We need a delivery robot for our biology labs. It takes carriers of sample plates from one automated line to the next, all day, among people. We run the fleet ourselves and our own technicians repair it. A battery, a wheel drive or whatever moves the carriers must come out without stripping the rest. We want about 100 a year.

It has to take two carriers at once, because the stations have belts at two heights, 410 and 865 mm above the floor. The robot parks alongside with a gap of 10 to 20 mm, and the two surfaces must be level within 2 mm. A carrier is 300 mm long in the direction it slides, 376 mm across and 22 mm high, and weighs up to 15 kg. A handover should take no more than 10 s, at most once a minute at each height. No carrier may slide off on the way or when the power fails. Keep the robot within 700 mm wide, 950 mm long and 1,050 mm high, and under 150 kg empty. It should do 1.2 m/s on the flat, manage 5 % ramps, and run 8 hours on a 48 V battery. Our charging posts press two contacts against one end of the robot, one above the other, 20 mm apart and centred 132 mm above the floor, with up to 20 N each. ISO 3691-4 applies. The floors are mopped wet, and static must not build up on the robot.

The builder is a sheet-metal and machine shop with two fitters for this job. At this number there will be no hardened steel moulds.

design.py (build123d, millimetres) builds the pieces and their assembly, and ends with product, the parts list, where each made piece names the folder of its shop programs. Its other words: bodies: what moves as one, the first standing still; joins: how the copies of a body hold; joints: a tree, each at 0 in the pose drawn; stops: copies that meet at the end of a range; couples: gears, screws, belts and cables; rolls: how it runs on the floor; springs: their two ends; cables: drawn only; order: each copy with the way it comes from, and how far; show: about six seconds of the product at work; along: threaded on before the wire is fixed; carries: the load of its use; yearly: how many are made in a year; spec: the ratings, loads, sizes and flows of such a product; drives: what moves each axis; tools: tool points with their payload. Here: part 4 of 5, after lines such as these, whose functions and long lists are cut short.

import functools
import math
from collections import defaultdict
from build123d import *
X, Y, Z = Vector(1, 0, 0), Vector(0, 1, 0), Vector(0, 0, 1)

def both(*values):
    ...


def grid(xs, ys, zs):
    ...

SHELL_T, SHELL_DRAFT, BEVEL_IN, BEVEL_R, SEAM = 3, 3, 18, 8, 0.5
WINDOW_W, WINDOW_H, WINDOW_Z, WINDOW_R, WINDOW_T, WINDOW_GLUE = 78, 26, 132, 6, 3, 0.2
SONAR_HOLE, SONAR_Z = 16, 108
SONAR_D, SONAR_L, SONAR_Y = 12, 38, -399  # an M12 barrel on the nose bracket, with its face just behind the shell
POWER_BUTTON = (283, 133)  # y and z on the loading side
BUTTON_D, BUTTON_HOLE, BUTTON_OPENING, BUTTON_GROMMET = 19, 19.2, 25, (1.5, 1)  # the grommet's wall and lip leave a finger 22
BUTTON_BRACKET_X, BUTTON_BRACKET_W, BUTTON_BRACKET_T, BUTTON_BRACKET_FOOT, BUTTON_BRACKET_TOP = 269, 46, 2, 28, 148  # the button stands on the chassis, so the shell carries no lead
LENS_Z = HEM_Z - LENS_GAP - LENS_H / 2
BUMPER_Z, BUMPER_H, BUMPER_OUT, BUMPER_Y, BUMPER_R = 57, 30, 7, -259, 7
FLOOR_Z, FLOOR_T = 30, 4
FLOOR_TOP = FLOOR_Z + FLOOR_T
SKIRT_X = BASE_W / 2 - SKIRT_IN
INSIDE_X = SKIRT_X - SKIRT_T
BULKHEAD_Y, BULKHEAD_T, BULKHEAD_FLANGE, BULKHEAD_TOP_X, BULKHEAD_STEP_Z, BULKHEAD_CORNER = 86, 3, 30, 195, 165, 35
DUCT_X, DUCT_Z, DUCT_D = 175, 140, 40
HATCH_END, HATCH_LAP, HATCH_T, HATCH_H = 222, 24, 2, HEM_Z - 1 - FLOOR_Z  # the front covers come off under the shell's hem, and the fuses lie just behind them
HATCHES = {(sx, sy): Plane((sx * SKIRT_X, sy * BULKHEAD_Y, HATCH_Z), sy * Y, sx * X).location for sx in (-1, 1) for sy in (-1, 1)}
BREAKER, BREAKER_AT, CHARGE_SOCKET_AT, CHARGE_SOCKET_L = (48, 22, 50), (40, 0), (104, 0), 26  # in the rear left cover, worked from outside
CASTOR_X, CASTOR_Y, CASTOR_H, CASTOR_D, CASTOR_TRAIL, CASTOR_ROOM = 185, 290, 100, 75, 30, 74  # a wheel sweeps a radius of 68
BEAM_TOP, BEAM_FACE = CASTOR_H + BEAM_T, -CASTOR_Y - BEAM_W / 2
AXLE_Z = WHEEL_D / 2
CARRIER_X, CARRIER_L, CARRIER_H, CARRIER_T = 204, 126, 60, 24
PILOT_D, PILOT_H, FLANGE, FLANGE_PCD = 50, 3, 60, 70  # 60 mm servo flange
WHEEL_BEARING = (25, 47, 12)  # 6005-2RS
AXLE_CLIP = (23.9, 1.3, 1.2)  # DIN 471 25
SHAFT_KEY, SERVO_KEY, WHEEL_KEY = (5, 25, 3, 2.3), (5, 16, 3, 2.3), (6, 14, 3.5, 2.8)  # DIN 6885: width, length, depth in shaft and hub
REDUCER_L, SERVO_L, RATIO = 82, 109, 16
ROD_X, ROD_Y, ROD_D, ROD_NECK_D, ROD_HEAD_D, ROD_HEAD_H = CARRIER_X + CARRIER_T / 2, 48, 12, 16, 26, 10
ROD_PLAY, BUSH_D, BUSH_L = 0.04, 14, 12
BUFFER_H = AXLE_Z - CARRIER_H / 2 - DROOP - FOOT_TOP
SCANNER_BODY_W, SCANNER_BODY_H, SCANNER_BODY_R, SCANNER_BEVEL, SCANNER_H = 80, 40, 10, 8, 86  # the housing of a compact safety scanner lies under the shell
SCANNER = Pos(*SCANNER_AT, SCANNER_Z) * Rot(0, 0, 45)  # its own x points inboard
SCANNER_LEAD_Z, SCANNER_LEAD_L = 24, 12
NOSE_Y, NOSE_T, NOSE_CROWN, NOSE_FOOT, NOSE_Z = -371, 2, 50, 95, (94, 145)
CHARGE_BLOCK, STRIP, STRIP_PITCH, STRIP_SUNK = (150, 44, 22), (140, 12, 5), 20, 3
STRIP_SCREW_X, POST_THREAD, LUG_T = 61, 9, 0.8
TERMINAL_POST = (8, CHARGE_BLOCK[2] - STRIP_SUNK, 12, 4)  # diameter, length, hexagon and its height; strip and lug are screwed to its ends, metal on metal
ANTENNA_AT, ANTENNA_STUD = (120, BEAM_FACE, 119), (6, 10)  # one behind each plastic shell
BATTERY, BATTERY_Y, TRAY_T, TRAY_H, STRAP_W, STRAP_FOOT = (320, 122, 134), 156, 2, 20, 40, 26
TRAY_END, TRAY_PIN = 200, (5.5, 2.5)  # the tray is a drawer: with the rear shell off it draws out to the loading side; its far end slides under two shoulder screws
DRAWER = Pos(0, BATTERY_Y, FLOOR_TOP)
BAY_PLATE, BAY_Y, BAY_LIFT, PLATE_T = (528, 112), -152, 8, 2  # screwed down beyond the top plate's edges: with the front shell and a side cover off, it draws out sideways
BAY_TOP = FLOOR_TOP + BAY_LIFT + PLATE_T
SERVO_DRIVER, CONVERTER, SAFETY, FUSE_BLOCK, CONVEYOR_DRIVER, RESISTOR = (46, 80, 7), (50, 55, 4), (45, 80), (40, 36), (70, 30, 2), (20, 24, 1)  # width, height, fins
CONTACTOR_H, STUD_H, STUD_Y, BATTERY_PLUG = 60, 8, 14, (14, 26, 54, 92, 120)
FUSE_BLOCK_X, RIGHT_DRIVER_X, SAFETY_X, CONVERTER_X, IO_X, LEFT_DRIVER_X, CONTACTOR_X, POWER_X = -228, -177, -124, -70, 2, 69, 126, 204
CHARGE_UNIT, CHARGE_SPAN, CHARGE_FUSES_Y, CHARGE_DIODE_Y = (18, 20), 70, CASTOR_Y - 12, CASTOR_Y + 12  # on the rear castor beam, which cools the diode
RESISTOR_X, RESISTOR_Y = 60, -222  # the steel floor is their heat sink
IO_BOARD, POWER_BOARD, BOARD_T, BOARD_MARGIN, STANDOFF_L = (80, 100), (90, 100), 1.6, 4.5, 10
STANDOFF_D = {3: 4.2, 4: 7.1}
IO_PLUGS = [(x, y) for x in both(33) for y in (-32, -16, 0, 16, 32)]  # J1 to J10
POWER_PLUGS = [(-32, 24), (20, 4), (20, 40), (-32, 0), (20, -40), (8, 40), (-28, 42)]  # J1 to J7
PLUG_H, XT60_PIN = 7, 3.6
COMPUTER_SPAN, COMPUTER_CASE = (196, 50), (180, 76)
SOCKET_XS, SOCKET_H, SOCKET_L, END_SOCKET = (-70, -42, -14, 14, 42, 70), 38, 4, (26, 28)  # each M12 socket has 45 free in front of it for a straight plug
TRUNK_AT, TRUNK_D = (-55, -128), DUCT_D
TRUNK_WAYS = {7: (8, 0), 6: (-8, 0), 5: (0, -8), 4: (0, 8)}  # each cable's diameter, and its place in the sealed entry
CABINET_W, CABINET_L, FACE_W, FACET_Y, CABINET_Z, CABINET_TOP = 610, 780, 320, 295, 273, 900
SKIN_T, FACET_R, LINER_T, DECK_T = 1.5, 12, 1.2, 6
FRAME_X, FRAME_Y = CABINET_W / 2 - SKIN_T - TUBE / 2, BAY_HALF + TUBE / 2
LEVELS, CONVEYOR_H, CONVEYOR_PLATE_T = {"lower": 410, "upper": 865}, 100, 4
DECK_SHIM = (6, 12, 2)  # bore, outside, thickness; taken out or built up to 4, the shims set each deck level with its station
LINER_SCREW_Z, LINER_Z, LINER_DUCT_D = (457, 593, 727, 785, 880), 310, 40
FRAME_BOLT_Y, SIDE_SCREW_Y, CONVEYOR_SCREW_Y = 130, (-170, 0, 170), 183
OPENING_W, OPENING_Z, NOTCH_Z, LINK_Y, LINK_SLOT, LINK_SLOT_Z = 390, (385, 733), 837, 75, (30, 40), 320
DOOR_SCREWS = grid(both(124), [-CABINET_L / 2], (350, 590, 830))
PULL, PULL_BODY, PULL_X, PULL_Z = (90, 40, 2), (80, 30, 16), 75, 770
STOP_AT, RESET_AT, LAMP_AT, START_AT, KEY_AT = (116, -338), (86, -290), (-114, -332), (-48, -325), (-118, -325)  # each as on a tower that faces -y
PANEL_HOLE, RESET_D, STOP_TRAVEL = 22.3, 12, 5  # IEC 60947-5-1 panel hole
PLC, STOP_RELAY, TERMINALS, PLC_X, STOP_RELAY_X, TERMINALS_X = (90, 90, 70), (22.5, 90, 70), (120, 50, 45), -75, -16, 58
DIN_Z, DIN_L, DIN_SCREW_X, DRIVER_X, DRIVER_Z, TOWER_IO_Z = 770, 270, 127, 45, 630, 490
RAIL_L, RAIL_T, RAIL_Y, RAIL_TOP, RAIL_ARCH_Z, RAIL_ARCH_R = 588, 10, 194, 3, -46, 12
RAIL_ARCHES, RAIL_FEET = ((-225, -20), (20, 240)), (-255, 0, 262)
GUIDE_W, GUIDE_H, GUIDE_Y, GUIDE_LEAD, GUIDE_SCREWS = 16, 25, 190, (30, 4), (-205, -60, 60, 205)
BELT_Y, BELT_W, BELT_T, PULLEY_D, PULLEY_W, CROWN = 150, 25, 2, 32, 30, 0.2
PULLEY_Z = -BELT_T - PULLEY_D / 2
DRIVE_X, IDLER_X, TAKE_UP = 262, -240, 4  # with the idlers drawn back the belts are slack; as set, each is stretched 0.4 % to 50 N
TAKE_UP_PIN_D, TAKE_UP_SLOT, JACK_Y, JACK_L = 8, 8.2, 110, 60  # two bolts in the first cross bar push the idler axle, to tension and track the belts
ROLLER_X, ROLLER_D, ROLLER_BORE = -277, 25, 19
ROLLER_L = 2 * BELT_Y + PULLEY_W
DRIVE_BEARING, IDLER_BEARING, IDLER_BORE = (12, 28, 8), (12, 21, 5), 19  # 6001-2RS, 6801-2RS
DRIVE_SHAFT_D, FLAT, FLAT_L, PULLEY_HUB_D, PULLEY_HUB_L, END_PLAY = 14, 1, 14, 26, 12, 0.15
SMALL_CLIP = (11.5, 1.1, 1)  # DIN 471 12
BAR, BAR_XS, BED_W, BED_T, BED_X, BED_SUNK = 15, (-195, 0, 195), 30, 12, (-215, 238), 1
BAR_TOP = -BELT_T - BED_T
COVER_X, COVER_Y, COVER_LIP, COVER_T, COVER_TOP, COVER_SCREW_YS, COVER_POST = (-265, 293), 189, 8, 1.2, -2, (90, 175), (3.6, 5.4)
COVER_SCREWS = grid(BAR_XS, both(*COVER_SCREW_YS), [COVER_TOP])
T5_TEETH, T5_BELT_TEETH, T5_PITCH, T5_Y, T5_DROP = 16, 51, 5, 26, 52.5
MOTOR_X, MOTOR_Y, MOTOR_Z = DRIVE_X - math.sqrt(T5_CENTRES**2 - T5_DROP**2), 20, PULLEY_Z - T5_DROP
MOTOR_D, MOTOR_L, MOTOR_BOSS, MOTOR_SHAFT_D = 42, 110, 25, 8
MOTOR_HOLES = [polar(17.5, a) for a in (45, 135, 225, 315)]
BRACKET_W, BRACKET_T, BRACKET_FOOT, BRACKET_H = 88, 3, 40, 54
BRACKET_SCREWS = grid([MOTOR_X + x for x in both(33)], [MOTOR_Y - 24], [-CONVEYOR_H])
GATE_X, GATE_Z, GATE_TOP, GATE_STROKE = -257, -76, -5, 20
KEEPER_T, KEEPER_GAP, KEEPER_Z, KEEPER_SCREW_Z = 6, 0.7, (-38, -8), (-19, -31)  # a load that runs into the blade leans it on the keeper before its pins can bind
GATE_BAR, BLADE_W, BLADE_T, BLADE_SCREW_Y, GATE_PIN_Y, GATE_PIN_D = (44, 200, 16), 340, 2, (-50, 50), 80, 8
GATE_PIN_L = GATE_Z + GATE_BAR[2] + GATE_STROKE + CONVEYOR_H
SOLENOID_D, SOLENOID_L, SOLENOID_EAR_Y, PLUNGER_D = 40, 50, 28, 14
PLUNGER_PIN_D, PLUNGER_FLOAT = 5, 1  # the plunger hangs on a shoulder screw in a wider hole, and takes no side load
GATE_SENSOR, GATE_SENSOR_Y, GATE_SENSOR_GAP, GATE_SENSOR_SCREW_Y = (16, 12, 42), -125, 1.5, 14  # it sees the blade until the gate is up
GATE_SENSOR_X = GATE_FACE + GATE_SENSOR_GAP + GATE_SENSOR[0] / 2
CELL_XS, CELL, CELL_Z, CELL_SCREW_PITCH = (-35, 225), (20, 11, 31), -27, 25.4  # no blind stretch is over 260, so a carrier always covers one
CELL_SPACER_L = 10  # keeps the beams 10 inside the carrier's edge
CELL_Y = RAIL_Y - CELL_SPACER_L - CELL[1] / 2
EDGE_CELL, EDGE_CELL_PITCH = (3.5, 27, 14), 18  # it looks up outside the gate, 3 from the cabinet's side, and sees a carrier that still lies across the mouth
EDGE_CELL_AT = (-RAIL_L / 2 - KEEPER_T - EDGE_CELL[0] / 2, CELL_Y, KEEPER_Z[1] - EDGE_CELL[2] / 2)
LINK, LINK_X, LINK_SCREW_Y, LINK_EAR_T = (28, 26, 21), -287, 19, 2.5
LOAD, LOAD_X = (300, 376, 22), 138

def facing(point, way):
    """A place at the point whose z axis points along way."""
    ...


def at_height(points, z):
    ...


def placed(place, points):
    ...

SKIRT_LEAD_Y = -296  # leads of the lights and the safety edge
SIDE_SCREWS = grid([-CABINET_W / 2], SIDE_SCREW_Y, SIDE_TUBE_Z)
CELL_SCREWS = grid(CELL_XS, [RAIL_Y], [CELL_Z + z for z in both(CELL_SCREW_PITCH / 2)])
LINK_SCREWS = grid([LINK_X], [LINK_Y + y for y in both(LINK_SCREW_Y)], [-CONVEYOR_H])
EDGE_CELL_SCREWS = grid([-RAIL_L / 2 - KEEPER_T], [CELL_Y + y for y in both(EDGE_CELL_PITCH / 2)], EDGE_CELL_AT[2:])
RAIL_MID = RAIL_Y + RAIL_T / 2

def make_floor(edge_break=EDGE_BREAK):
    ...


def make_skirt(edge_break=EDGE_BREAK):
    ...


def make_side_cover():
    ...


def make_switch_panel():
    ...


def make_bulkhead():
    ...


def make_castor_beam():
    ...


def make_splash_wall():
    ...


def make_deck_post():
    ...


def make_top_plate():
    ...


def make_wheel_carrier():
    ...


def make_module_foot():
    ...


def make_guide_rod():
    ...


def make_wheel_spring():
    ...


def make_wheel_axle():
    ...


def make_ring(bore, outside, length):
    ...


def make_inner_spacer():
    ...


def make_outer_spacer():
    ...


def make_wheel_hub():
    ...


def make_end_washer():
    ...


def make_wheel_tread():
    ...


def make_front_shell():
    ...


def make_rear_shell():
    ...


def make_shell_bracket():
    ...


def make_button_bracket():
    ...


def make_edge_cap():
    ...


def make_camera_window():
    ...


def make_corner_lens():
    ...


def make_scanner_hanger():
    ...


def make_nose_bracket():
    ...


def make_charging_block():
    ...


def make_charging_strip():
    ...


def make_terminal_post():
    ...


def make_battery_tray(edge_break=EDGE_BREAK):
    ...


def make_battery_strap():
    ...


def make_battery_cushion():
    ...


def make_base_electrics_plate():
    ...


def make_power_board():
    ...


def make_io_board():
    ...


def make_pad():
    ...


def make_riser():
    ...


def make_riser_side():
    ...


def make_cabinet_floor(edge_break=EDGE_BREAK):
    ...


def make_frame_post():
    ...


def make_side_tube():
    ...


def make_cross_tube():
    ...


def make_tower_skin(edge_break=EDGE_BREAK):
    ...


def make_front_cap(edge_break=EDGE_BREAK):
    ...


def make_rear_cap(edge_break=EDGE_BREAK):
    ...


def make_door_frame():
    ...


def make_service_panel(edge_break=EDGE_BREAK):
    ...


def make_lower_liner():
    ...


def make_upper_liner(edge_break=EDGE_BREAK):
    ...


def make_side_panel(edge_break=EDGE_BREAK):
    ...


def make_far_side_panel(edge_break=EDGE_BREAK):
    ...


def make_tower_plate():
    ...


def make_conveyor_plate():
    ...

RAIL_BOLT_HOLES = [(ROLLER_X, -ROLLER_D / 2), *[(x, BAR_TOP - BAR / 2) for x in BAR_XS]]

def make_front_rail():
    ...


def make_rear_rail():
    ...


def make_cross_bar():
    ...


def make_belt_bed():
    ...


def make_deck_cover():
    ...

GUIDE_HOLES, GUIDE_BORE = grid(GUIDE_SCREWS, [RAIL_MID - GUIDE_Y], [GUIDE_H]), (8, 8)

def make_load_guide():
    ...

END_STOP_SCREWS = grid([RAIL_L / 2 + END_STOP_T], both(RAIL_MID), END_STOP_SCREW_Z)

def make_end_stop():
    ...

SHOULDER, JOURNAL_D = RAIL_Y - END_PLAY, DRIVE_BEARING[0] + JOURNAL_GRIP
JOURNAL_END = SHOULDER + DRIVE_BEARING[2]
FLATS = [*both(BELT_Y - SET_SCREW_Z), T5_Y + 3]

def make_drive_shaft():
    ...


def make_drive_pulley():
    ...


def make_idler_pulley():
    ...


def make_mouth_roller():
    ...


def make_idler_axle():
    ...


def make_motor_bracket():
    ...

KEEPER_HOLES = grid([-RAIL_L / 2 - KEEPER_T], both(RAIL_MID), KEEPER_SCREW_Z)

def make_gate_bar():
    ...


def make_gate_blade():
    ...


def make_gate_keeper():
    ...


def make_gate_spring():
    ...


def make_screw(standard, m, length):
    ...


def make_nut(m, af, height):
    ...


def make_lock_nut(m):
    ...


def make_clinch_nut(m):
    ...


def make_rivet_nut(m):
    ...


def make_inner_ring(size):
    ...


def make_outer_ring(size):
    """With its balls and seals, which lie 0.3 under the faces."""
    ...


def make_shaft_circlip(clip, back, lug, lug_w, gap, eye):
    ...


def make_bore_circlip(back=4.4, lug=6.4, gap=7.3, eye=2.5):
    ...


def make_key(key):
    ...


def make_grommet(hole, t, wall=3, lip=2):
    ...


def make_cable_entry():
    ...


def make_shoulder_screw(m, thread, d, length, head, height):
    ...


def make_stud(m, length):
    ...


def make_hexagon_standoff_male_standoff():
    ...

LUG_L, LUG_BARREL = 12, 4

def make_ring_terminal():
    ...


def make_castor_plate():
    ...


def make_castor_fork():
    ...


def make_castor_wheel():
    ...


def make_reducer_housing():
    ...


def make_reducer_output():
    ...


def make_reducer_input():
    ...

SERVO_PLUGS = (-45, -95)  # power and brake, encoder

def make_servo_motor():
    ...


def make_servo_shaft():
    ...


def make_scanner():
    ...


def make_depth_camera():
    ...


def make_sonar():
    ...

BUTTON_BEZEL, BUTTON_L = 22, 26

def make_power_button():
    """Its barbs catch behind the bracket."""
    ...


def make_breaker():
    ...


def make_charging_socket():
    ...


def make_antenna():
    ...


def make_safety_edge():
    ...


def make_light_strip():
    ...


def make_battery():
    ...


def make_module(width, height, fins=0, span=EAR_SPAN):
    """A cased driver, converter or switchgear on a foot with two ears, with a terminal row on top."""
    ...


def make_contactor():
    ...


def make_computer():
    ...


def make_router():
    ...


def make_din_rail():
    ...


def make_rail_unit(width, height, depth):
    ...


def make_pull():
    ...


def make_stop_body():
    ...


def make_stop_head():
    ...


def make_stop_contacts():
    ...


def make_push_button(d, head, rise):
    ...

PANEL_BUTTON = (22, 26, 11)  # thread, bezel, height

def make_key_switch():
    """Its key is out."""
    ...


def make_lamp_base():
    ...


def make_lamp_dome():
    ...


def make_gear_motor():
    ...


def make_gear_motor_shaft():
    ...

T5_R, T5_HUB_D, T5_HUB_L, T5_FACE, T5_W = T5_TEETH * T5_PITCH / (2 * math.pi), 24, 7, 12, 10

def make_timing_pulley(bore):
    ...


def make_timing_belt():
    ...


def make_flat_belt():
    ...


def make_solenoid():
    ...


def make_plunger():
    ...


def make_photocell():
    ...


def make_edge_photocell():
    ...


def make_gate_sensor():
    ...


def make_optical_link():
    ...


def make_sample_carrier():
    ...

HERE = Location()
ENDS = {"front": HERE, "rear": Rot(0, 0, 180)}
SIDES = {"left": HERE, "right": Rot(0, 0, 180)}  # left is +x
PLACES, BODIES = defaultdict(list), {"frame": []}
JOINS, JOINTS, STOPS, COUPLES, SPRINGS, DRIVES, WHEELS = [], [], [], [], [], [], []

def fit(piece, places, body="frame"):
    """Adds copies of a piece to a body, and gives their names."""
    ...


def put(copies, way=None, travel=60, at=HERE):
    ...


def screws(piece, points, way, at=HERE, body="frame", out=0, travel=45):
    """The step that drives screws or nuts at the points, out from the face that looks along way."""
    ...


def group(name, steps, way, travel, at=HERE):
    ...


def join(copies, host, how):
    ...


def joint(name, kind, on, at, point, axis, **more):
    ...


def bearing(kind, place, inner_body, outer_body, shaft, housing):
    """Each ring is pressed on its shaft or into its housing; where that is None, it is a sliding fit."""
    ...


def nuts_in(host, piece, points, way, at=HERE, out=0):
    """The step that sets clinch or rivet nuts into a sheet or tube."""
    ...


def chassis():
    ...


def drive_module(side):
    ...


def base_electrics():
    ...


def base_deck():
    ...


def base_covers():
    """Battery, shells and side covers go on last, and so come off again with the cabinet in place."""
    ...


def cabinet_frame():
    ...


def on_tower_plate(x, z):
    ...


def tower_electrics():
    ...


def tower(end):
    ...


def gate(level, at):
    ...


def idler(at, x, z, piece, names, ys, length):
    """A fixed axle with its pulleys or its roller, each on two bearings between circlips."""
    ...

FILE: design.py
def conveyor(level):
    at, name, rotor = Pos(0, 0, LEVELS[level]), f"{level} conveyor", f"{level} conveyor motor"
    plate, = fit("Conveyor plate", [at])
    steps = [put([plate]), nuts_in(plate, "Clinch nut M5", BRACKET_SCREWS, -Z, at, CONVEYOR_PLATE_T)]
    if level == "lower":
        steps += [put(fit("Optical link", [at * Pos(LINK_X, LINK_Y, -CONVEYOR_H)]), Z, 40), screws("Button screw M3x6", LINK_SCREWS, Z, at, out=LINK_EAR_T)]
    steps += gate(level, at)

    line = Vector(DRIVE_X - MOTOR_X, 0, T5_DROP).normalized()
    shaft_at, motor_at = at * Plane((DRIVE_X, 0, PULLEY_Z), line, Y).location, at * Plane((MOTOR_X, 0, MOTOR_Z), line, Y).location
    rotor_at = motor_at * Rot(0, 0, 180 / T5_TEETH)
    motor = fit("Gear motor", [at * Plane((MOTOR_X, MOTOR_Y, MOTOR_Z), X, Y).location]) + fit("Gear motor shaft", [rotor_at * Pos(0, 0, MOTOR_Y)], rotor)
    pinion, = fit("Motor pulley", [rotor_at * Pos(0, 0, T5_Y)], rotor)
    steps += [*group(rotor, [put(fit("Motor bracket", [at])), put(motor, -Y, 40), screws("Cap screw M3x8", [(MOTOR_X + x, MOTOR_Y + BRACKET_T, MOTOR_Z + z) for x, z in MOTOR_HOLES], Y, at),
                             put([pinion], Y, 40), screws("Set screw M4x8", [(MOTOR_SHAFT_D / 2 - FLAT + 8, 0, T5_Y + T5_HUB_L / 2)], X, rotor_at, rotor)], Z, 70),
              screws("Button screw M5x10", BRACKET_SCREWS, Z, at, out=BRACKET_T)]

    front, rear = fit("Front rail", [at]) + fit("Rear rail", [at])
    shaft, = fit("Drive shaft", [shaft_at], name)
    wheel, = fit("Shaft pulley", [shaft_at * Pos(0, 0, T5_Y)], name)
    pulleys = fit("Drive pulley", [shaft_at * Pos(0, 0, -BELT_Y), shaft_at * Pos(0, 0, BELT_Y) * Rot(180, 0, 0)], name)
    flat = DRIVE_SHAFT_D / 2 - FLAT
    bench = [put([shaft]), put([wheel], Y, 200), screws("Set screw M4x6", [(flat + 6, 0, T5_Y + T5_HUB_L / 2)], X, shaft_at, name), put(pulleys[:1], -Y, 100), put(pulleys[1:], Y, 100),
             screws("Set screw M5x6", grid([flat + 6], [0], FLATS[:2]), X, shaft_at, name)]
    for s in (-1, 1):
        bench.append(put(bearing("Shaft bearing", shaft_at * Pos(0, 0, SHOULDER if s > 0 else -JOURNAL_END), name, "frame", shaft, None), s * Y, 20))
    idler_names = [f"{level} {end} idler" for end in ENDS]
    idler_steps, idlers = idler(at, IDLER_X, PULLEY_Z, "Idler pulley", idler_names, both(BELT_Y), PULLEY_W)
    roller_steps, _ = idler(at, ROLLER_X, -ROLLER_D / 2, "Mouth roller", [f"{level} roller"], [0], ROLLER_L)
    rail_bolts = lambda s: [screws("Button screw M6x20", [(x, s * (RAIL_Y + RAIL_T), z) for x, z in RAIL_BOLT_HOLES], s * Y, at),
                            screws("Take-up screw", [(IDLER_X, s * RAIL_Y, PULLEY_Z)], s * Y, at)]
    feet = lambda s: screws("Button screw M5x12", grid(RAIL_FEET, [s * RAIL_MID], [-CONVEYOR_H]), -Z, at, out=CONVEYOR_PLATE_T)
    into_rail = lambda part, built: [{"group": f"{level} {part}", "steps": built}, {"put": [f"@{level} {part}"], "path": [[0, -12, 0], [0, 0, 80]]}]
    sensing = [put([rear]), screws("Sensor spacer", CELL_SCREWS, -Y, at), put(fit("Photocell", [at * Pos(x, CELL_Y, CELL_Z) for x in CELL_XS]), -Y, 30),
               screws("Cap screw M3x16", CELL_SCREWS, -Y, at, out=CELL_SPACER_L + CELL[1])]
    toothed, = fit("Timing belt", [motor_at * Pos(0, 0, T5_Y + T5_HUB_L + 1 + T5_FACE / 2)])
    belts = fit("Conveyor belt", [at * Pos(0, y, 0) for y in both(BELT_Y)])
    guides = [at * turn * Pos(0, GUIDE_Y, RAIL_TOP) for turn in ENDS.values()]
    bars = fit("Cross bar", [at * Pos(x, 0, BAR_TOP - BAR / 2) for x in BAR_XS])
    jacking = [put(bars[:1])]
    for side, y in zip(ENDS, both(JACK_Y)):
        bolt, nut = (fit(piece, [at * facing((x, y, PULLEY_Z), X)]) for piece, x in (("Jack bolt", IDLER_X + IDLER_BEARING[0] / 2 + JACK_L), ("Jam nut", BAR_XS[0] + BAR / 2)))
        jacking += group(f"{level} {side} jack", [put(bolt), put(nut, -X, JACK_L)], X, JACK_L)
    cover, = fit("Deck cover", [at])
    posts = join(fit("Cover standoff", [at * Pos(*p) for p in at_height(COVER_SCREWS, BAR_TOP)]), cover, "press")
    steps += [*group(f"{level} rear rail", sensing, Z, 120), feet(1), *into_rail("drive shaft", bench), *into_rail("idler axle", idler_steps), *into_rail("roller axle", roller_steps),
              *group(f"{level} take-up bar", jacking, Z, 60), put(bars[1:], Z), *rail_bolts(1),
              put(fit("Belt bed", [at * Pos(0, y, BAR_TOP) for y in both(BELT_Y)]), Z, 40), screws("Sunk screw M4x20", grid(BAR_XS, both(BELT_Y), [-BELT_T - BED_SUNK]), Z, at),
              *[{"put": [belt], "in_place": "threaded"} for belt in (belts[1], toothed, belts[0])],  # slack, over the open front side, the rearmost first; tensioned once both rails are on
              put([front], -Y, 40), *rail_bolts(-1), feet(-1),
              *group(f"{level} deck cover", [put([cover]), put(posts, Z, 20)], Z, 40), screws("Wafer screw M3x20", COVER_SCREWS, Z, at),
              put(fit("Load guide", guides), Z, 40), screws("Cap screw M4x25", grid(GUIDE_SCREWS, both(RAIL_MID), [RAIL_TOP + GUIDE_H - GUIDE_BORE[1]]), Z, at)]

    joint(name, "hinge", "frame", at, (DRIVE_X, 0, PULLEY_Z), Y)
    joint(rotor, "hinge", "frame", at, (MOTOR_X, MOTOR_Y, MOTOR_Z), Y)
    COUPLES.append({"follows": rotor, "drive": name, "between": [pinion, wheel], "belt": toothed})
    COUPLES.extend({"follows": n, "drive": name, "between": [i, p], "belt": b} for n, i, p, b in zip(idler_names, idlers, pulleys, belts))
    DRIVES.append({"joint": name, "by": motor, "rated": 1.2, "peak": 2.4, "speed": 1080})  # 0.064 N m x 25 x 0.8; 0.3 m/s
    way_in = [[0, 0, 30], [-640, 0, 0]] if level == "lower" else [[0, 0, 180]]
    shims = [at * Pos(*p) for p in grid(both(FRAME_X), both(CONVEYOR_SCREW_Y), [-CONVEYOR_H - CONVEYOR_PLATE_T - DECK_SHIM[2]])]
    return [put(fit("Deck shim", shims), Z, 30),
            {"group": name, "steps": steps}, {"put": [f"@{name}"], "path": way_in}, screws("Button screw M5x20", grid(both(FRAME_X), both(CONVEYOR_SCREW_Y), [-CONVEYOR_H]), Z, at),
            put(fit("End stop", [at]), X, 40), screws("Button screw M4x12", END_STOP_SCREWS, X, at),
            put(fit("Gate keeper", [at]), -X, 40), screws("Button screw M4x12", KEEPER_HOLES, -X, at),
            put(fit("Edge photocell", [at * Pos(*EDGE_CELL_AT)]), -X, 20), screws("Sunk screw M3x8", EDGE_CELL_SCREWS, -X, at, out=EDGE_CELL[0])]


def panels():
    steps = []
    for (end, at), wall in zip(ENDS.items(), ("Side panel", "Far side panel")):
        panel, = fit("Service panel", [at])
        pulls = join(fit("Recessed pull", [at * Plane((x, -CABINET_L / 2, PULL_Z), X, -Y).location for x in both(PULL_X)]), panel, "snap")
        steps += [put(fit(wall, [at]), -X, 30, at), screws("Button screw M4x12", SIDE_SCREWS, -X, at),
                  *group(f"{end} service panel", [put([panel]), put(pulls, -Y, 30, at)], -Y, 40, at), screws("Bright screw M4x6", DOOR_SCREWS, -Y, at)]
    return steps


def load():
    joint("carrier", "slide", "frame", HERE, (LOAD_X, 0, LEVELS["lower"]), -X, range=[0, CABINET_W], loose=True)  # it only lies on the belts, which move it by friction
    return [put(fit("Sample carrier", [Pos(LOAD_X, 0, LEVELS["lower"])], "carrier"), -X, CABINET_W)]


ORDER = [*chassis(), *base_electrics(), *base_deck(), *drive_module("left"), *drive_module("right"), *cabinet_frame(), *tower_electrics(),
         *tower("front"), *tower("rear"), *conveyor("lower"), *conveyor("upper"), *panels(), *base_covers(), *load()]


# ---------------------------------------------------------------- wiring

CABLES = []
POWER, SUPPLY, SIGNAL, NETWORK, SAFE = "#d9541e rubber", "black rubber", "grey rubber", "#2f8f55 rubber", "#d8c021 rubber"


def cable(d, finish, start, moves, end, body="frame"):
    """From terminal to terminal by square moves, bent at 3.2 diameters. A move is an axis and where it stops; an axis alone stops in line with the end,
    and as a capital in line with the cable's place in the trunk."""
    line, last = [Vector(p) for p in start], [Vector(p) for p in end[::-1]]
    for move in moves.split():
        point, k = list(line[-1]), "xyz".index(move[0].lower())
        point[k] = TRUNK_AT[k] + TRUNK_WAYS[d][k] if move.isupper() else float(move[1:] or list(last[0])[k])
        line.append(Vector(point))
    line += last
    ways = [(b - a).normalized() for a, b in zip(line, line[1:])]
    marks = [(line[0], ways[0])]
    for corner, a, b in zip(line[1:], ways, ways[1:]):
        reach = 3.2 * d * math.tan(math.radians(a.get_angle(b)) / 2)
        marks += [(corner - a * reach, a), (corner + b * reach, b)]
    marks = [m for k, m in enumerate(marks) if k == 0 or min((m[0] - p).length for p in (marks[k - 1][0], line[-1])) > 1.5] + [(line[-1], ways[-1])]
    through = [[body if k < 2 else "frame", [round(v, 2) for v in p], [round(v, 4) for v in way]] for k, (p, way) in enumerate(marks)]
    CABLES.append({"d": d, "finish": finish, "through": through})


def port(x, y, z, at=HERE):
    return [tuple((at * Pos(x, y, z)).position)]


def bay_unit(x, sizes):
    """Terminals on top of a unit in the base, from its middle."""
    return lambda u, v: port(x + u, BAY_Y + v, BAY_TOP + sizes[1])


def board_plug(plugs, at):
    return lambda j, pin=0: port(plugs[j - 1][0], plugs[j - 1][1] + pin, STANDOFF_L - PLATE_T + BOARD_T + PLUG_H, at)


def scanner_lead(end, s):
    return placed(ENDS[end] * SCANNER, grid([0], [s * SCANNER_BODY_W / 2, s * (SCANNER_BODY_W / 2 + SCANNER_LEAD_L)], [SCANNER_LEAD_Z]))


def skirt_lead(end, s, z):
    return placed(ENDS[end], grid([s * SKIRT_X, s * (INSIDE_X - 11)], [SKIRT_LEAD_Y], [z]))


def rail_unit(x, sizes):
    """Terminals on the upper (s = 1) or lower face of a unit on the mounting rail."""
    return lambda u, s, depth=18: port(u, s * sizes[1] / 2, depth, on_tower_plate(x, DIN_Z))


def under_cap(end, xy, depth):
    return port(*xy, CABINET_TOP - depth, ENDS[end])


LEFT_DRIVER, RIGHT_DRIVER = bay_unit(LEFT_DRIVER_X, SERVO_DRIVER), bay_unit(RIGHT_DRIVER_X, SERVO_DRIVER)
ON_CONVERTER, ON_SAFETY, ON_FUSES = bay_unit(CONVERTER_X, CONVERTER), bay_unit(SAFETY_X, SAFETY), bay_unit(FUSE_BLOCK_X, FUSE_BLOCK)
STUD, COIL = bay_unit(CONTACTOR_X, (0, CONTACTOR_H + STUD_H)), bay_unit(CONTACTOR_X, (0, CONTACTOR_H))
ON_CHARGE_FUSES, ON_DIODE = (lambda u, v=0, y=y: port(u - CASTOR_X, y + v, BEAM_TOP + CHARGE_UNIT[1]) for y in (CHARGE_FUSES_Y, CHARGE_DIODE_Y))
POWER_J, BASE_J = board_plug(POWER_PLUGS, Pos(POWER_X, BAY_Y, BAY_TOP)), board_plug(IO_PLUGS, Pos(IO_X, BAY_Y, BAY_TOP))
TOWER_J = board_plug(IO_PLUGS, on_tower_plate(0, TOWER_IO_Z))
ON_PLC, ON_RELAY, ON_TERMINALS = rail_unit(PLC_X, PLC), rail_unit(STOP_RELAY_X, STOP_RELAY), rail_unit(TERMINALS_X, TERMINALS)


def computer_socket(k, end="front"):
    return port(SOCKET_XS[k], COMPUTER_CASE[1] / 2 + SOCKET_L - CASTOR_Y, BEAM_TOP + SOCKET_H, ENDS[end])


def end_socket(s, end="front", row=-1):
    return port(s * (COMPUTER_CASE[0] / 2 + SOCKET_L), row * END_SOCKET[0] - CASTOR_Y, BEAM_TOP + END_SOCKET[1], ENDS[end])

def servo_plug(side, k):
    return port(CARRIER_X - REDUCER_L + SERVO_PLUGS[k], 0, AXLE_Z + FLANGE / 2 + 14, SIDES[side])


def battery_plug(s, u, v):
    """On the end face of the plug at the s end, from its middle."""
    return port(s * (BATTERY[0] / 2 + BATTERY_PLUG[0]), sum(BATTERY_PLUG[1:3]) / 2 + u, TRAY_T + sum(BATTERY_PLUG[3:]) / 2 + v, DRAWER)


def strip_lug(s):
    return port(STRIP_SCREW_X + LUG_L, NOSE_Y + TERMINAL_POST[3] + LUG_BARREL / 2, WINDOW_Z + s * STRIP_PITCH / 2, ENDS["rear"])


def behind_switch_panel(at, u, depth):
    return port(at[0] + u, at[1], HATCH_T - depth, HATCHES[1, 1])


def resistor(s):
    return port(s * (RESISTOR_X + 28), RESISTOR_Y, FLOOR_TOP + RESISTOR[1])


def antenna(end):
    return port(ANTENNA_AT[0], ANTENNA_AT[1] + ANTENNA_STUD[1], ANTENNA_AT[2], ENDS[end])


def edge_cell(level):
    x, y, z = EDGE_CELL_AT
    return on_deck(level, x, y, z - EDGE_CELL[2] / 2) + on_deck(level, x, y, KEEPER_Z[0] - 12)


def belt_driver(level, u, v):
    return port(u, v, CONVEYOR_DRIVER[1], on_tower_plate(DRIVER_X if level == "upper" else -DRIVER_X, DRIVER_Z))


def on_deck(level, x, y, z):
    return port(x, y, LEVELS[level] + z)


MOTOR_TAIL, SOLENOID_LEAD = (MOTOR_X, MOTOR_Y - MOTOR_L, MOTOR_Z), (GATE_X + SOLENOID_D / 2, 0, GATE_Z - 10)
CELL_LEADS = grid(CELL_XS, [CELL_Y], [CELL_Z - CELL[2] / 2])
GATE_SENSOR_LEAD = (GATE_SENSOR_X + GATE_SENSOR[0] / 2, GATE_SENSOR_Y, 10 - CONVEYOR_H)

# 48 V: battery, breaker, power board, contactor, drivers, motors
cable(5, POWER, battery_plug(1, -6, 6), "x196 z y", behind_switch_panel(BREAKER_AT, 14, BREAKER[2]))  # plus, one core of 6 mm2: battery to breaker
cable(5, POWER, behind_switch_panel(BREAKER_AT, -14, BREAKER[2]), "x z136 y-96 z104 y", POWER_J(1, -XT60_PIN))  # breaker to power board, 6 mm2
cable(5, SUPPLY, battery_plug(1, 6, 6), "x216 z112 y164 z144 x184 y x140 z100 x", POWER_J(1, XT60_PIN))  # minus, 6 mm2
cable(5, POWER, POWER_J(4, XT60_PIN), "z128 y-104 x y", STUD(0, STUD_Y))  # to the contactor, 6 mm2
cable(5, POWER, POWER_J(4, -XT60_PIN), "z128 y-200 x y", STUD(0, -STUD_Y))  # and back, 6 mm2
cable(7, POWER, POWER_J(2), "z110 x176 z160 y-100 x y", RIGHT_DRIVER(11, -4))  # to the right driver, 2 x 1.5 mm2
cable(7, POWER, POWER_J(5), "z148 y-240 x y", LEFT_DRIVER(11, -28))  # to the left driver, 2 x 1.5 mm2
cable(7, POWER, POWER_J(3), "z146 y x", ON_CONVERTER(14, -28))  # to the converter, 2 x 1.5 mm2
cable(7, POWER, servo_plug("left", 0), "z152 x172 y x", LEFT_DRIVER(11, 28), "left suspension")  # phases and brake
cable(7, POWER, servo_plug("right", 0), "z152 y-48 z104 x z150 y", RIGHT_DRIVER(-3, 32), "right suspension")
cable(5, NETWORK, servo_plug("left", 1), "z148 y-32 x164 y-100 z110 y z142 x", LEFT_DRIVER(11, 8), "left suspension")  # encoder
cable(5, NETWORK, servo_plug("right", 1), "z146 y-34 z110 x z144 y", RIGHT_DRIVER(-11, 16), "right suspension")
cable(5, POWER, LEFT_DRIVER(-11, -32), "z140 x24 z108 y x", resistor(1))  # brake resistors
cable(5, POWER, RIGHT_DRIVER(11, -32), "z140 y x", resistor(-1))

# charging: each way in has its fuse, and the strips lie behind a diode
cable(6, POWER, battery_plug(-1, 6, 6), "x y", ON_CHARGE_FUSES(-20))  # the battery's charge port, 2 x 2.5 mm2 and pilot
cable(6, POWER, behind_switch_panel(CHARGE_SOCKET_AT, 0, CHARGE_SOCKET_L), "x204 z168 y232 x y", ON_CHARGE_FUSES(19, -4))  # hand charger and its pilot contact
cable(4, POWER, ON_DIODE(-7, 3), "z140 y", ON_CHARGE_FUSES(-7, -3))  # cathode to fuse, one core of 2.5 mm2
cable(4, POWER, strip_lug(1), "x-112 z176 x y", ON_DIODE(19))  # plus strip to anode, 2.5 mm2
cable(4, SUPPLY, strip_lug(-1), "x-112 z96 x z150 y", ON_CHARGE_FUSES(6))  # minus strip, 2.5 mm2

# up the trunk to the cabinet
cable(7, SUPPLY, ON_FUSES(12, -28), "z130 y-232 X Y z300 x y", ON_TERMINALS(50, -1))  # 24 V, 2 x 1.5 mm2
cable(6, SAFE, ON_SAFETY(12, 0), "z156 y-192 X Y z300 y z348 x", ON_TERMINALS(34, -1))  # stop circuit, resets, and the stop relay's coil and feedback
cable(5, NETWORK, computer_socket(1), "y-186 x-2 y-218 z110 y-172 X Y z292 y x", ON_PLC(-33, -1, 42))  # Ethernet
cable(4, SAFE, ON_SAFETY(6, 32), "z158 X z300 y-288 x z676 y", ON_TERMINALS(22, -1))  # key switch, two channels

# 24 V and data in the base
cable(7, SUPPLY, ON_CONVERTER(-14, -28), "z144 y-228 x y", ON_FUSES(-8, -28))  # to the fuse block, 2 x 1.5 mm2
cable(4, SUPPLY, ON_FUSES(12, -12), "z148 y-196 x y", ON_SAFETY(-12, -16))  # safety controller
cable(4, SUPPLY, ON_FUSES(-8, 32), "z150 x", RIGHT_DRIVER(11, 32))  # the drivers' logic and encoders, never cut by a stop
cable(3, SUPPLY, RIGHT_DRIVER(11, 16), "z134 x-144 y-100 x y", LEFT_DRIVER(-11, 32))  # and on to the left driver
cable(4, SUPPLY, ON_FUSES(12, 0), "z142 y-104 z84 x-4 y x", BASE_J(1))  # IO board
cable(4, SUPPLY, ON_FUSES(12, 12), "z x", computer_socket(0))  # computer
cable(4, SUPPLY, ON_FUSES(12, 24), "z130 x-172 y-80 x180 y228 x-152 z158 y z", end_socket(1, "rear", 1))  # router
cable(5, NETWORK, computer_socket(5), "y-184 z174 x188 y-124 z140 y156 x220 z100 y204 z y", end_socket(-1, "rear", 1))  # computer to router
cable(5, NETWORK, scanner_lead("front", -1), "x-148 z y", end_socket(-1))  # scans
cable(5, NETWORK, scanner_lead("rear", -1), "x148 z y", end_socket(-1, "rear"))
cable(3, SUPPLY, end_socket(1, "rear", 0), "x-118 z152 y310 x-98 z x", antenna("rear"))  # coaxial leads of the antennas
cable(3, SUPPLY, end_socket(-1, "rear", 0), "x116 z152 y232 x184 z132 y-140 z154 y-304 z x", antenna("front"))
cable(4, SIGNAL, port(45, NOSE_Y - 13, WINDOW_Z), "x152 y", end_socket(1))  # depth camera
cable(4, SIGNAL, computer_socket(3), "y z116 x-12 z90 x", BASE_J(6))  # CAN
cable(4, SIGNAL, computer_socket(4), "y-188 x16 z168 y-216 x y", LEFT_DRIVER(-11, -16))
cable(4, SIGNAL, computer_socket(2), "y-188 z174 x y-220 z142 y", RIGHT_DRIVER(-11, -32))
cable(4, SIGNAL, battery_plug(1, 0, -6), "x188 z174 x228 y88 x200 y x", BASE_J(10))  # battery's CAN
cable(3, SIGNAL, POWER_J(6), "z140 y x", BASE_J(9))  # pack voltage
cable(2.5, SIGNAL, port(0, SONAR_Y + SONAR_L, SONAR_Z), "y-348 x z92 y", BASE_J(7))  # sonar
cable(4, SIGNAL, port(BUTTON_L - BUTTON_BRACKET_X, *POWER_BUTTON), "x-220 y", battery_plug(-1, -6, -9))  # power button
cable(3, SUPPLY, skirt_lead("front", -1, LENS_Z), "y-336 x-236 y-364 x y", BASE_J(2))  # corner lights
cable(3, SUPPLY, skirt_lead("front", 1, LENS_Z), "y-332 z132 y-232 x y", BASE_J(3))
cable(3, SUPPLY, skirt_lead("rear", -1, LENS_Z), "y330 z150 y94 x178 y x", BASE_J(4))
cable(3, SUPPLY, skirt_lead("rear", 1, LENS_Z), "y332 z110 y244 x188 z134 y-100 z102 x y", BASE_J(5))

# safety circuit in the base
cable(4, SAFE, ON_SAFETY(12, 16), "z144 y-108 x y", LEFT_DRIVER(-11, 0))  # safe torque off, brake supply and brake release
cable(4, SAFE, ON_SAFETY(-12, 0), "z148 y-126 x y", RIGHT_DRIVER(-11, 0))
cable(4, SAFE, ON_SAFETY(12, -16), "z138 x-62 z112 y-110 z138 x y", LEFT_DRIVER(-11, 16))  # each wheel's encoder, passed on by its driver
cable(4, SAFE, ON_SAFETY(0, -16), "z160 x", RIGHT_DRIVER(-11, -16))
cable(3, SIGNAL, ON_SAFETY(12, 32), "z134 x-40 y x", BASE_J(8))  # state, for the lights
cable(3, SAFE, ON_SAFETY(0, 16), "z148 y-112 x z128 y", COIL(-18, 0))  # contactor coil
cable(3, SAFE, ON_SAFETY(0, 0), "z152 y x112 z100 x", POWER_J(7))  # precharge relay
cable(6, SAFE, scanner_lead("front", 1), "y x", ON_SAFETY(-6, -24))  # scanners, 12 x 0.14 mm2: supply, two safety outputs, and three pairs that choose the field
cable(6, SAFE, scanner_lead("rear", 1), "y168 z110 x170 z150 y74 x-168 y x", ON_SAFETY(0, 32))
cable(4, SAFE, skirt_lead("front", -1, BUMPER_Z), "y-336 z154 y x", ON_SAFETY(0, -32))  # safety edges
cable(4, SAFE, skirt_lead("rear", -1, BUMPER_Z), "y336 z118 x230 y256 z144 y170 x176 y80 x-162 y x", ON_SAFETY(-12, 32))

# cabinet
cable(6, POWER, on_deck("lower", *MOTOR_TAIL), "y-224 x y-296 z", belt_driver("lower", 21, -26))  # belt motors: phases and Hall sensors
cable(6, POWER, on_deck("upper", *MOTOR_TAIL), "y-296 x z", belt_driver("upper", 19, -26))
cable(6, SUPPLY, ON_TERMINALS(-18, 1), "z836 x", ON_RELAY(0, 1))  # through the stop relay's contacts
cable(3, SAFE, ON_TERMINALS(-54, -1), "z732 y z712 x", ON_RELAY(0, -1, 42))  # its coil and feedback
cable(5, SUPPLY, ON_TERMINALS(-42, -1), "z720 x y-292 z", belt_driver("lower", 21, 26))  # switched 24 V
cable(5, SUPPLY, ON_TERMINALS(-6, -1), "z728 y-292 z", belt_driver("upper", 7, 26))
cable(4, SIGNAL, ON_PLC(-13, -1, 42), "z688 x-40 y-312 x z", belt_driver("lower", -23, 26))  # run, direction and speed
cable(4, SIGNAL, ON_PLC(35, -1, 42), "z y-312 x", belt_driver("upper", -21, 6))
cable(4, SUPPLY, ON_TERMINALS(-50, 1), "z828 y-288 x y", ON_PLC(35, 1))  # logic controller
cable(5, SUPPLY, ON_TERMINALS(-26, -1), "z676 x y-292 z", TOWER_J(1))  # IO board: 24 V, and switched 24 V for the gates
cable(4, SIGNAL, ON_PLC(15, -1, 42), "z712 y-312 x z", TOWER_J(6))  # CAN
cable(3, SUPPLY, on_deck("lower", *SOLENOID_LEAD), "x-224 y-120 z348 x200 y-284 x180 z x", TOWER_J(2))  # gates
cable(3, SUPPLY, on_deck("upper", *SOLENOID_LEAD), "x-224 y-120 x204 z800 y-284 z688 x-12 z x", TOWER_J(3))
cable(3, SIGNAL, on_deck("lower", *GATE_SENSOR_LEAD), "x-264 z348 x196 y-280 z684 x y", ON_PLC(-1, -1))  # gate sensors
cable(3, SIGNAL, on_deck("upper", *GATE_SENSOR_LEAD), "x200 z796 y z864 x", ON_PLC(19, 1))
cable(3, SUPPLY, under_cap("front", LAMP_AT, 30), "z y-288 x", TOWER_J(4))  # lamp
cable(2.5, SIGNAL, edge_cell("lower"), "x-244 y-188 z376 x180 z348 y-276 z x", TOWER_J(7))
cable(3, SIGNAL, on_deck("lower", *CELL_LEADS[0]), "z352 y-136 x188 y-284 z x", TOWER_J(8))
cable(3, SIGNAL, on_deck("lower", *CELL_LEADS[1]), "z352 x248 y-132 x192 y-284 z x", TOWER_J(9))
cable(2.5, SIGNAL, edge_cell("upper"), "x-180 z796 y-188 x180 y x164 z824 x", ON_PLC(19, 1, 42))
cable(3, SIGNAL, on_deck("upper", *CELL_LEADS[0]), "z800 y-92 x180 y z832 x", ON_PLC(7, 1, 42))
cable(3, SIGNAL, on_deck("upper", *CELL_LEADS[1]), "z800 x248 y-96 x196 y z836 x", ON_PLC(-5, 1, 42))
cable(4, SIGNAL, on_deck("lower", LINK_X + 11, LINK_Y + LINK[1] / 2, 10 - CONVEYOR_H), "y104 x-228 y-132 z348 x184 y-280 z x", TOWER_J(10))  # optical link: 24 V and CAN
cable(4, SAFE, under_cap("front", STOP_AT, 47), "z840 x y", ON_TERMINALS(14, 1))  # stop buttons
cable(4, SAFE, under_cap("rear", STOP_AT, 47), "z808 x-188 y-184 x192 y-288 x y", ON_TERMINALS(50, 1))
cable(3, SAFE, under_cap("front", RESET_AT, 26), "z864 x y", ON_TERMINALS(2, 1))  # reset buttons
cable(3, SAFE, under_cap("rear", RESET_AT, 26), "z788 x-184 y-188 x180 y x120 z808 x", ON_TERMINALS(38, 1))
cable(3, SIGNAL, under_cap("rear", START_AT, 26), "z804 x-184 y-188 x184 y-252 z828 x y", ON_PLC(-17, 1, 42))  # start button
cable(4, SAFE, under_cap("rear", KEY_AT, 26), "z792 x-180 y-184 x184 y z820 x", ON_TERMINALS(26, 1))  # key switch


def copies(piece, shape):
    return [place * shape for place in PLACES[piece]]


if __name__ == "__main__":
    assembly = Compound(children=[
        *copies("Floor", make_floor()),  # Floor
        *copies("Skirt", make_skirt()),  # Skirt
        *copies("Side cover", make_side_cover()),  # Side cover
        *copies("Bulkhead", make_bulkhead()),  # Bulkhead
        *copies("Castor beam", make_castor_beam()),  # Castor beam
        *copies("Battery tray", make_battery_tray()),  # Battery tray
        *copies("Deck post", make_deck_post()),  # Deck post
        *copies("Top plate", make_top_plate()),  # Top plate
        *copies("Wheel carrier", make_wheel_carrier()),  # Wheel carrier
        *copies("Guide rod", make_guide_rod()),  # Guide rod
        *copies("Wheel spring", make_wheel_spring()),  # Wheel spring
        *copies("Wheel axle", make_wheel_axle()),  # Wheel axle
        *copies("Inner spacer", make_inner_spacer()),  # Inner spacer
        *copies("Outer spacer", make_outer_spacer()),  # Outer spacer
        *copies("Wheel hub", make_wheel_hub()),  # Wheel hub
        *copies("End washer", make_end_washer()),  # End washer
        *copies("Wheel tread", make_wheel_tread()),  # Wheel tread
        *copies("Front shell", make_front_shell()),  # Front shell
        *copies("Rear shell", make_rear_shell()),  # Rear shell
        *copies("Camera window", make_camera_window()),  # Camera window
        *copies("Corner lens", make_corner_lens()),  # Corner lens
        *copies("Scanner hanger", make_scanner_hanger()),  # Scanner hanger
        *copies("Nose bracket", make_nose_bracket()),  # Nose bracket
        *copies("Charging block", make_charging_block()),  # Charging block
        *copies("Charging strip", make_charging_strip()),  # Charging strip
        *copies("Battery strap", make_battery_strap()),  # Battery strap
        *copies("Battery cushion", make_battery_cushion()),  # Battery cushion
        *copies("Base electrics plate", make_base_electrics_plate()),  # Base electrics plate
        *copies("Power board", make_power_board()),  # Power board
        *copies("IO board", make_io_board()),  # IO board
        *copies("Pad", make_pad()),  # Pad
        *copies("Riser", make_riser()),  # Riser
        *copies("Riser side", make_riser_side()),  # Riser side
        *copies("Cabinet floor", make_cabinet_floor()),  # Cabinet floor
        *copies("Frame post", make_frame_post()),  # Frame post
        *copies("Side tube", make_side_tube()),  # Side tube
        *copies("Cross tube", make_cross_tube()),  # Cross tube
        *copies("Tower skin", make_tower_skin()),  # Tower skin
        *copies("Front cap", make_front_cap()),  # Front cap
        *copies("Rear cap", make_rear_cap()),  # Rear cap
        *copies("Door frame", make_door_frame()),  # Door frame
        *copies("Service panel", make_service_panel()),  # Service panel
        *copies("Lower liner", make_lower_liner()),  # Lower liner
        *copies("Upper liner", make_upper_liner()),  # Upper liner
        *copies("Side panel", make_side_panel()),  # Side panel
        *copies("Far side panel", make_far_side_panel()),  # Far side panel
        *copies("Tower plate", make_tower_plate()),  # Tower plate
        *copies("Conveyor plate", make_conveyor_plate()),  # Conveyor plate
        *copies("Front rail", make_front_rail()),  # Front rail
        *copies("Rear rail", make_rear_rail()),  # Rear rail
        *copies("Cross bar", make_cross_bar()),  # Cross bar
        *copies("Belt bed", make_belt_bed()),  # Belt bed
        *copies("Deck cover", make_deck_cover()),  # Deck cover
        *copies("Load guide", make_load_guide()),  # Load guide
        *copies("End stop", make_end_stop()),  # End stop
        *copies("Drive shaft", make_drive_shaft()),  # Drive shaft
        *copies("Drive pulley", make_drive_pulley()),  # Drive pulley
        *copies("Idler pulley", make_idler_pulley()),  # Idler pulley
        *copies("Mouth roller", make_mouth_roller()),  # Mouth roller
        *copies("Idler axle", make_idler_axle()),  # Idler axle
        *copies("Motor bracket", make_motor_bracket()),  # Motor bracket
        *copies("Gate bar", make_gate_bar()),  # Gate bar
        *copies("Gate blade", make_gate_blade()),  # Gate blade
        *copies("Gate keeper", make_gate_keeper()),  # Gate keeper
        *copies("Gate spring", make_gate_spring()),  # Gate spring
        *copies("Switch panel", make_switch_panel()),  # Switch panel
        *copies("Shell bracket", make_shell_bracket()),  # Shell bracket
        *copies("Terminal post", make_terminal_post()),  # Terminal post
        *copies("Module foot", make_module_foot()),  # Module foot
        *copies("Splash wall", make_splash_wall()),  # Splash wall
        *copies("Button bracket", make_button_bracket()),  # Button bracket
        *copies("Edge cap", make_edge_cap()),  # Edge cap
        *copies("Castor plate", make_castor_plate()),  # Castor plate
        *copies("Castor fork", make_castor_fork()),  # Castor fork
        *copies("Castor wheel", make_castor_wheel()),  # Castor wheel
        *copies("Servo motor", make_servo_motor()),  # Servo motor
        *copies("Servo shaft", make_servo_shaft()),  # Servo shaft
        *copies("Reducer housing", make_reducer_housing()),  # Reducer housing
        *copies("Reducer output", make_reducer_output()),  # Reducer output
        *copies("Reducer input", make_reducer_input()),  # Reducer input
        *copies("Wheel bearing inner ring", make_inner_ring(WHEEL_BEARING)),  # Wheel bearing inner ring
        *copies("Wheel bearing outer ring", make_outer_ring(WHEEL_BEARING)),  # Wheel bearing outer ring
        *copies("Shaft bearing inner ring", make_inner_ring(DRIVE_BEARING)),  # Shaft bearing inner ring
        *copies("Shaft bearing outer ring", make_outer_ring(DRIVE_BEARING)),  # Shaft bearing outer ring
        *copies("Idler bearing inner ring", make_inner_ring(IDLER_BEARING)),  # Idler bearing inner ring
        *copies("Idler bearing outer ring", make_outer_ring(IDLER_BEARING)),  # Idler bearing outer ring
        *copies("Guide bush", make_ring(ROD_D, BUSH_D + 0.05, BUSH_L)),  # Guide bush
        *copies("Buffer ring", make_ring(ROD_D - 0.4, 17, BUFFER_H)),  # Buffer ring
        *copies("Bore circlip", make_bore_circlip()),  # Bore circlip
        *copies("Axle circlip", make_shaft_circlip(AXLE_CLIP, 3, 4.4, 4, 4.2, 2)),  # Axle circlip
        *copies("Idler circlip", make_shaft_circlip(SMALL_CLIP, 1.8, 3.3, 3.4, 3.3, 1.7)),  # Idler circlip
        *copies("Shaft key", make_key(SHAFT_KEY)),  # Shaft key
        *copies("Servo key", make_key(SERVO_KEY)),  # Servo key
        *copies("Wheel key", make_key(WHEEL_KEY)),  # Wheel key
        *copies("Battery", make_battery()),  # Battery
        *copies("Servo driver", make_module(*SERVO_DRIVER)),  # Servo driver
        *copies("Brake resistor", make_module(*RESISTOR)),  # Brake resistor
        *copies("Converter", make_module(*CONVERTER)),  # Converter
        *copies("Fuse block", make_module(*FUSE_BLOCK)),  # Fuse block
        *copies("Safety controller", make_module(*SAFETY)),  # Safety controller
        *copies("Breaker", make_breaker()),  # Breaker
        *copies("Charging socket", make_charging_socket()),  # Charging socket
        *copies("Charge fuses", make_module(*CHARGE_UNIT, span=CHARGE_SPAN)),  # Charge fuses
        *copies("Dock diode", make_module(*CHARGE_UNIT, span=CHARGE_SPAN)),  # Dock diode
        *copies("Contactor", make_contactor()),  # Contactor
        *copies("Computer", make_computer()),  # Computer
        *copies("Router", make_router()),  # Router
        *copies("Antenna", make_antenna()),  # Antenna
        *copies("Laser scanner", make_scanner()),  # Laser scanner
        *copies("Depth camera", make_depth_camera()),  # Depth camera
        *copies("Sonar", make_sonar()),  # Sonar
        *copies("Power button", make_power_button()),  # Power button
        *copies("Safety edge", make_safety_edge()),  # Safety edge
        *copies("Light strip", make_light_strip()),  # Light strip
        *copies("Duct grommet", make_grommet(DUCT_D, BULKHEAD_T)),  # Duct grommet
        *copies("Deck grommet", make_grommet(TRUNK_D, DECK_T)),  # Deck grommet
        *copies("Cable entry", make_cable_entry()),  # Cable entry
        *copies("Liner grommet", make_grommet(LINER_DUCT_D, LINER_T)),  # Liner grommet
        *copies("Button grommet", make_grommet(BUTTON_OPENING, SHELL_T, *BUTTON_GROMMET)),  # Button grommet
        *copies("Ring terminal", make_ring_terminal()),  # Ring terminal
        *copies("Cover standoff", make_ring(*COVER_POST, COVER_TOP - BAR_TOP)),  # Cover standoff
        *copies("Deck shim", make_ring(*DECK_SHIM)),  # Deck shim
        *copies("Sensor spacer", make_hexagon_standoff_male_standoff()),  # Sensor spacer
        *copies("Rivet nut M4", make_rivet_nut(4)),  # Rivet nut M4
        *copies("Rivet nut M5", make_rivet_nut(5)),  # Rivet nut M5
        *copies("DIN rail", make_din_rail()),  # DIN rail
        *copies("Logic controller", make_rail_unit(*PLC)),  # Logic controller
        *copies("Stop relay", make_rail_unit(*STOP_RELAY)),  # Stop relay
        *copies("Terminal row", make_rail_unit(*TERMINALS)),  # Terminal row
        *copies("Conveyor driver", make_module(*CONVEYOR_DRIVER)),  # Conveyor driver
        *copies("Recessed pull", make_pull()),  # Recessed pull
        *copies("Stop button body", make_stop_body()),  # Stop button body
        *copies("Stop button head", make_stop_head()),  # Stop button head
        *copies("Stop button nut", make_nut(22, 26, 6)),  # Stop button nut
        *copies("Stop button contacts", make_stop_contacts()),  # Stop button contacts
        *copies("Push button", make_push_button(*PANEL_BUTTON)),  # Push button
        *copies("Key switch", make_key_switch()),  # Key switch
        *copies("Reset button", make_push_button(RESET_D, 14, 3)),  # Reset button
        *copies("Lamp base", make_lamp_base()),  # Lamp base
        *copies("Lamp dome", make_lamp_dome()),  # Lamp dome
        *copies("Panel nut M22", make_nut(22, 26, 3)),  # Panel nut M22
        *copies("Panel nut M12", make_nut(RESET_D, 14, 2.5)),  # Panel nut M12
        *copies("Gear motor", make_gear_motor()),  # Gear motor
        *copies("Gear motor shaft", make_gear_motor_shaft()),  # Gear motor shaft
        *copies("Motor pulley", make_timing_pulley(MOTOR_SHAFT_D)),  # Motor pulley
        *copies("Shaft pulley", make_timing_pulley(DRIVE_SHAFT_D)),  # Shaft pulley
        *copies("Timing belt", make_timing_belt()),  # Timing belt
        *copies("Conveyor belt", make_flat_belt()),  # Conveyor belt
        *copies("Gate solenoid", make_solenoid()),  # Gate solenoid
        *copies("Gate plunger", make_plunger()),  # Gate plunger
        *copies("Shoulder screw", make_shoulder_screw(6, 11, GATE_PIN_D, GATE_PIN_L, 13, 5.5)),  # Shoulder screw
        *copies("Take-up screw", make_shoulder_screw(6, 11, TAKE_UP_PIN_D, RAIL_T, 13, 5.5)),  # Take-up screw
        *copies("Plunger screw", make_shoulder_screw(4, 8, PLUNGER_PIN_D, GATE_BAR[2], 9, 4)),  # Plunger screw
        *copies("Drawer screw", make_shoulder_screw(4, 5, *TRAY_PIN, 8.5, 2.4)),  # Drawer screw
        *copies("Photocell", make_photocell()),  # Photocell
        *copies("Edge photocell", make_edge_photocell()),  # Edge photocell
        *copies("Gate sensor", make_gate_sensor()),  # Gate sensor
        *copies("Optical link", make_optical_link()),  # Optical link
        *copies("Sample carrier", make_sample_carrier()),  # Sample carrier
        *copies("Lock nut M8", make_lock_nut(8)),  # Lock nut M8
        *copies("Lock nut M6", make_lock_nut(6)),  # Lock nut M6
        *copies("Lock nut M4", make_lock_nut(4)),  # Lock nut M4
        *copies("Jam nut", make_nut(4, 7, 3.2)),  # Jam nut
        *copies("Thin nut M12", make_nut(SONAR_D, 18, 6)),  # Thin nut M12
        *copies("Thin nut M6", make_nut(6, 10, 3)),  # Thin nut M6
        *copies("Clinch nut M6", make_clinch_nut(6)),  # Clinch nut M6
        *copies("Clinch nut M5", make_clinch_nut(5)),  # Clinch nut M5
        *copies("Clinch nut M4", make_clinch_nut(4)),  # Clinch nut M4
        *copies("Standoff M3x10", make_ring(3, STANDOFF_D[3], STANDOFF_L)),  # Standoff M3x10
        *copies("Standoff M4x12", make_ring(4, STANDOFF_D[4], FLOOR_T + BAY_LIFT)),  # Standoff M4x12
        *copies("Stud M4x10", make_stud(4, 10)),  # Stud M4x10
        *copies("Jack bolt", make_screw("ISO4017", 4, JACK_L)),  # Jack bolt

        *copies("Flanged screw M4x8", make_screw("ISO7380-2", 4, 8)),  # Flanged screw M4x8
        *copies("Flanged screw M6x12", make_screw("ISO7380-2", 6, 12)),  # Flanged screw M6x12
        *copies("Wafer screw M3x20", make_screw("wafer", 3, 20)),  # Wafer screw M3x20
        *copies("Bright screw M4x6", make_screw("ISO7380", 4, 6)),  # Bright screw M4x6
        *copies("Black screw M3x16", make_screw("ISO7380", 3, 16)),  # Black screw M3x16
        *copies("Button screw M3x6", make_screw("ISO7380", 3, 6)),  # Button screw M3x6
        *copies("Button screw M4x6", make_screw("ISO7380", 4, 6)),  # Button screw M4x6
        *copies("Button screw M4x8", make_screw("ISO7380", 4, 8)),  # Button screw M4x8
        *copies("Button screw M4x12", make_screw("ISO7380", 4, 12)),  # Button screw M4x12
        *copies("Button screw M5x10", make_screw("ISO7380", 5, 10)),  # Button screw M5x10
        *copies("Button screw M5x12", make_screw("ISO7380", 5, 12)),  # Button screw M5x12
        *copies("Button screw M5x20", make_screw("ISO7380", 5, 20)),  # Button screw M5x20
        *copies("Button screw M6x12", make_screw("ISO7380", 6, 12)),  # Button screw M6x12
        *copies("Button screw M6x16", make_screw("ISO7380", 6, 16)),  # Button screw M6x16
        *copies("Button screw M6x20", make_screw("ISO7380", 6, 20)),  # Button screw M6x20
        *copies("Button screw M8x20", make_screw("ISO7380", 8, 20)),  # Button screw M8x20
        *copies("Cap screw M3x8", make_screw("ISO4762", 3, 8)),  # Cap screw M3x8
        *copies("Cap screw M3x16", make_screw("ISO4762", 3, 16)),  # Cap screw M3x16
        *copies("Cap screw M4x25", make_screw("ISO4762", 4, 25)),  # Cap screw M4x25
        *copies("Cap screw M5x16", make_screw("ISO4762", 5, 16)),  # Cap screw M5x16
        *copies("Cap screw M5x35", make_screw("ISO4762", 5, 35)),  # Cap screw M5x35
        *copies("Cap screw M6x16", make_screw("ISO4762", 6, 16)),  # Cap screw M6x16
        *copies("Cap screw M8x12", make_screw("ISO4762", 8, 12)),  # Cap screw M8x12
        *copies("Cap screw M8x20", make_screw("ISO4762", 8, 20)),  # Cap screw M8x20
        *copies("Set screw M4x6", make_screw("ISO4026", 4, 6)),  # Set screw M4x6
        *copies("Set screw M4x8", make_screw("ISO4026", 4, 8)),  # Set screw M4x8
        *copies("Set screw M5x6", make_screw("ISO4026", 5, 6)),  # Set screw M5x6
        *copies("Sunk screw M3x8", make_screw("ISO10642", 3, 8)),  # Sunk screw M3x8
        *copies("Sunk screw M4x12", make_screw("ISO10642", 4, 12)),  # Sunk screw M4x12
        *copies("Sunk screw M4x20", make_screw("ISO10642", 4, 20)),  # Sunk screw M4x20
        *copies("Sunk screw M6x16", make_screw("ISO10642", 6, 16)),  # Sunk screw M6x16
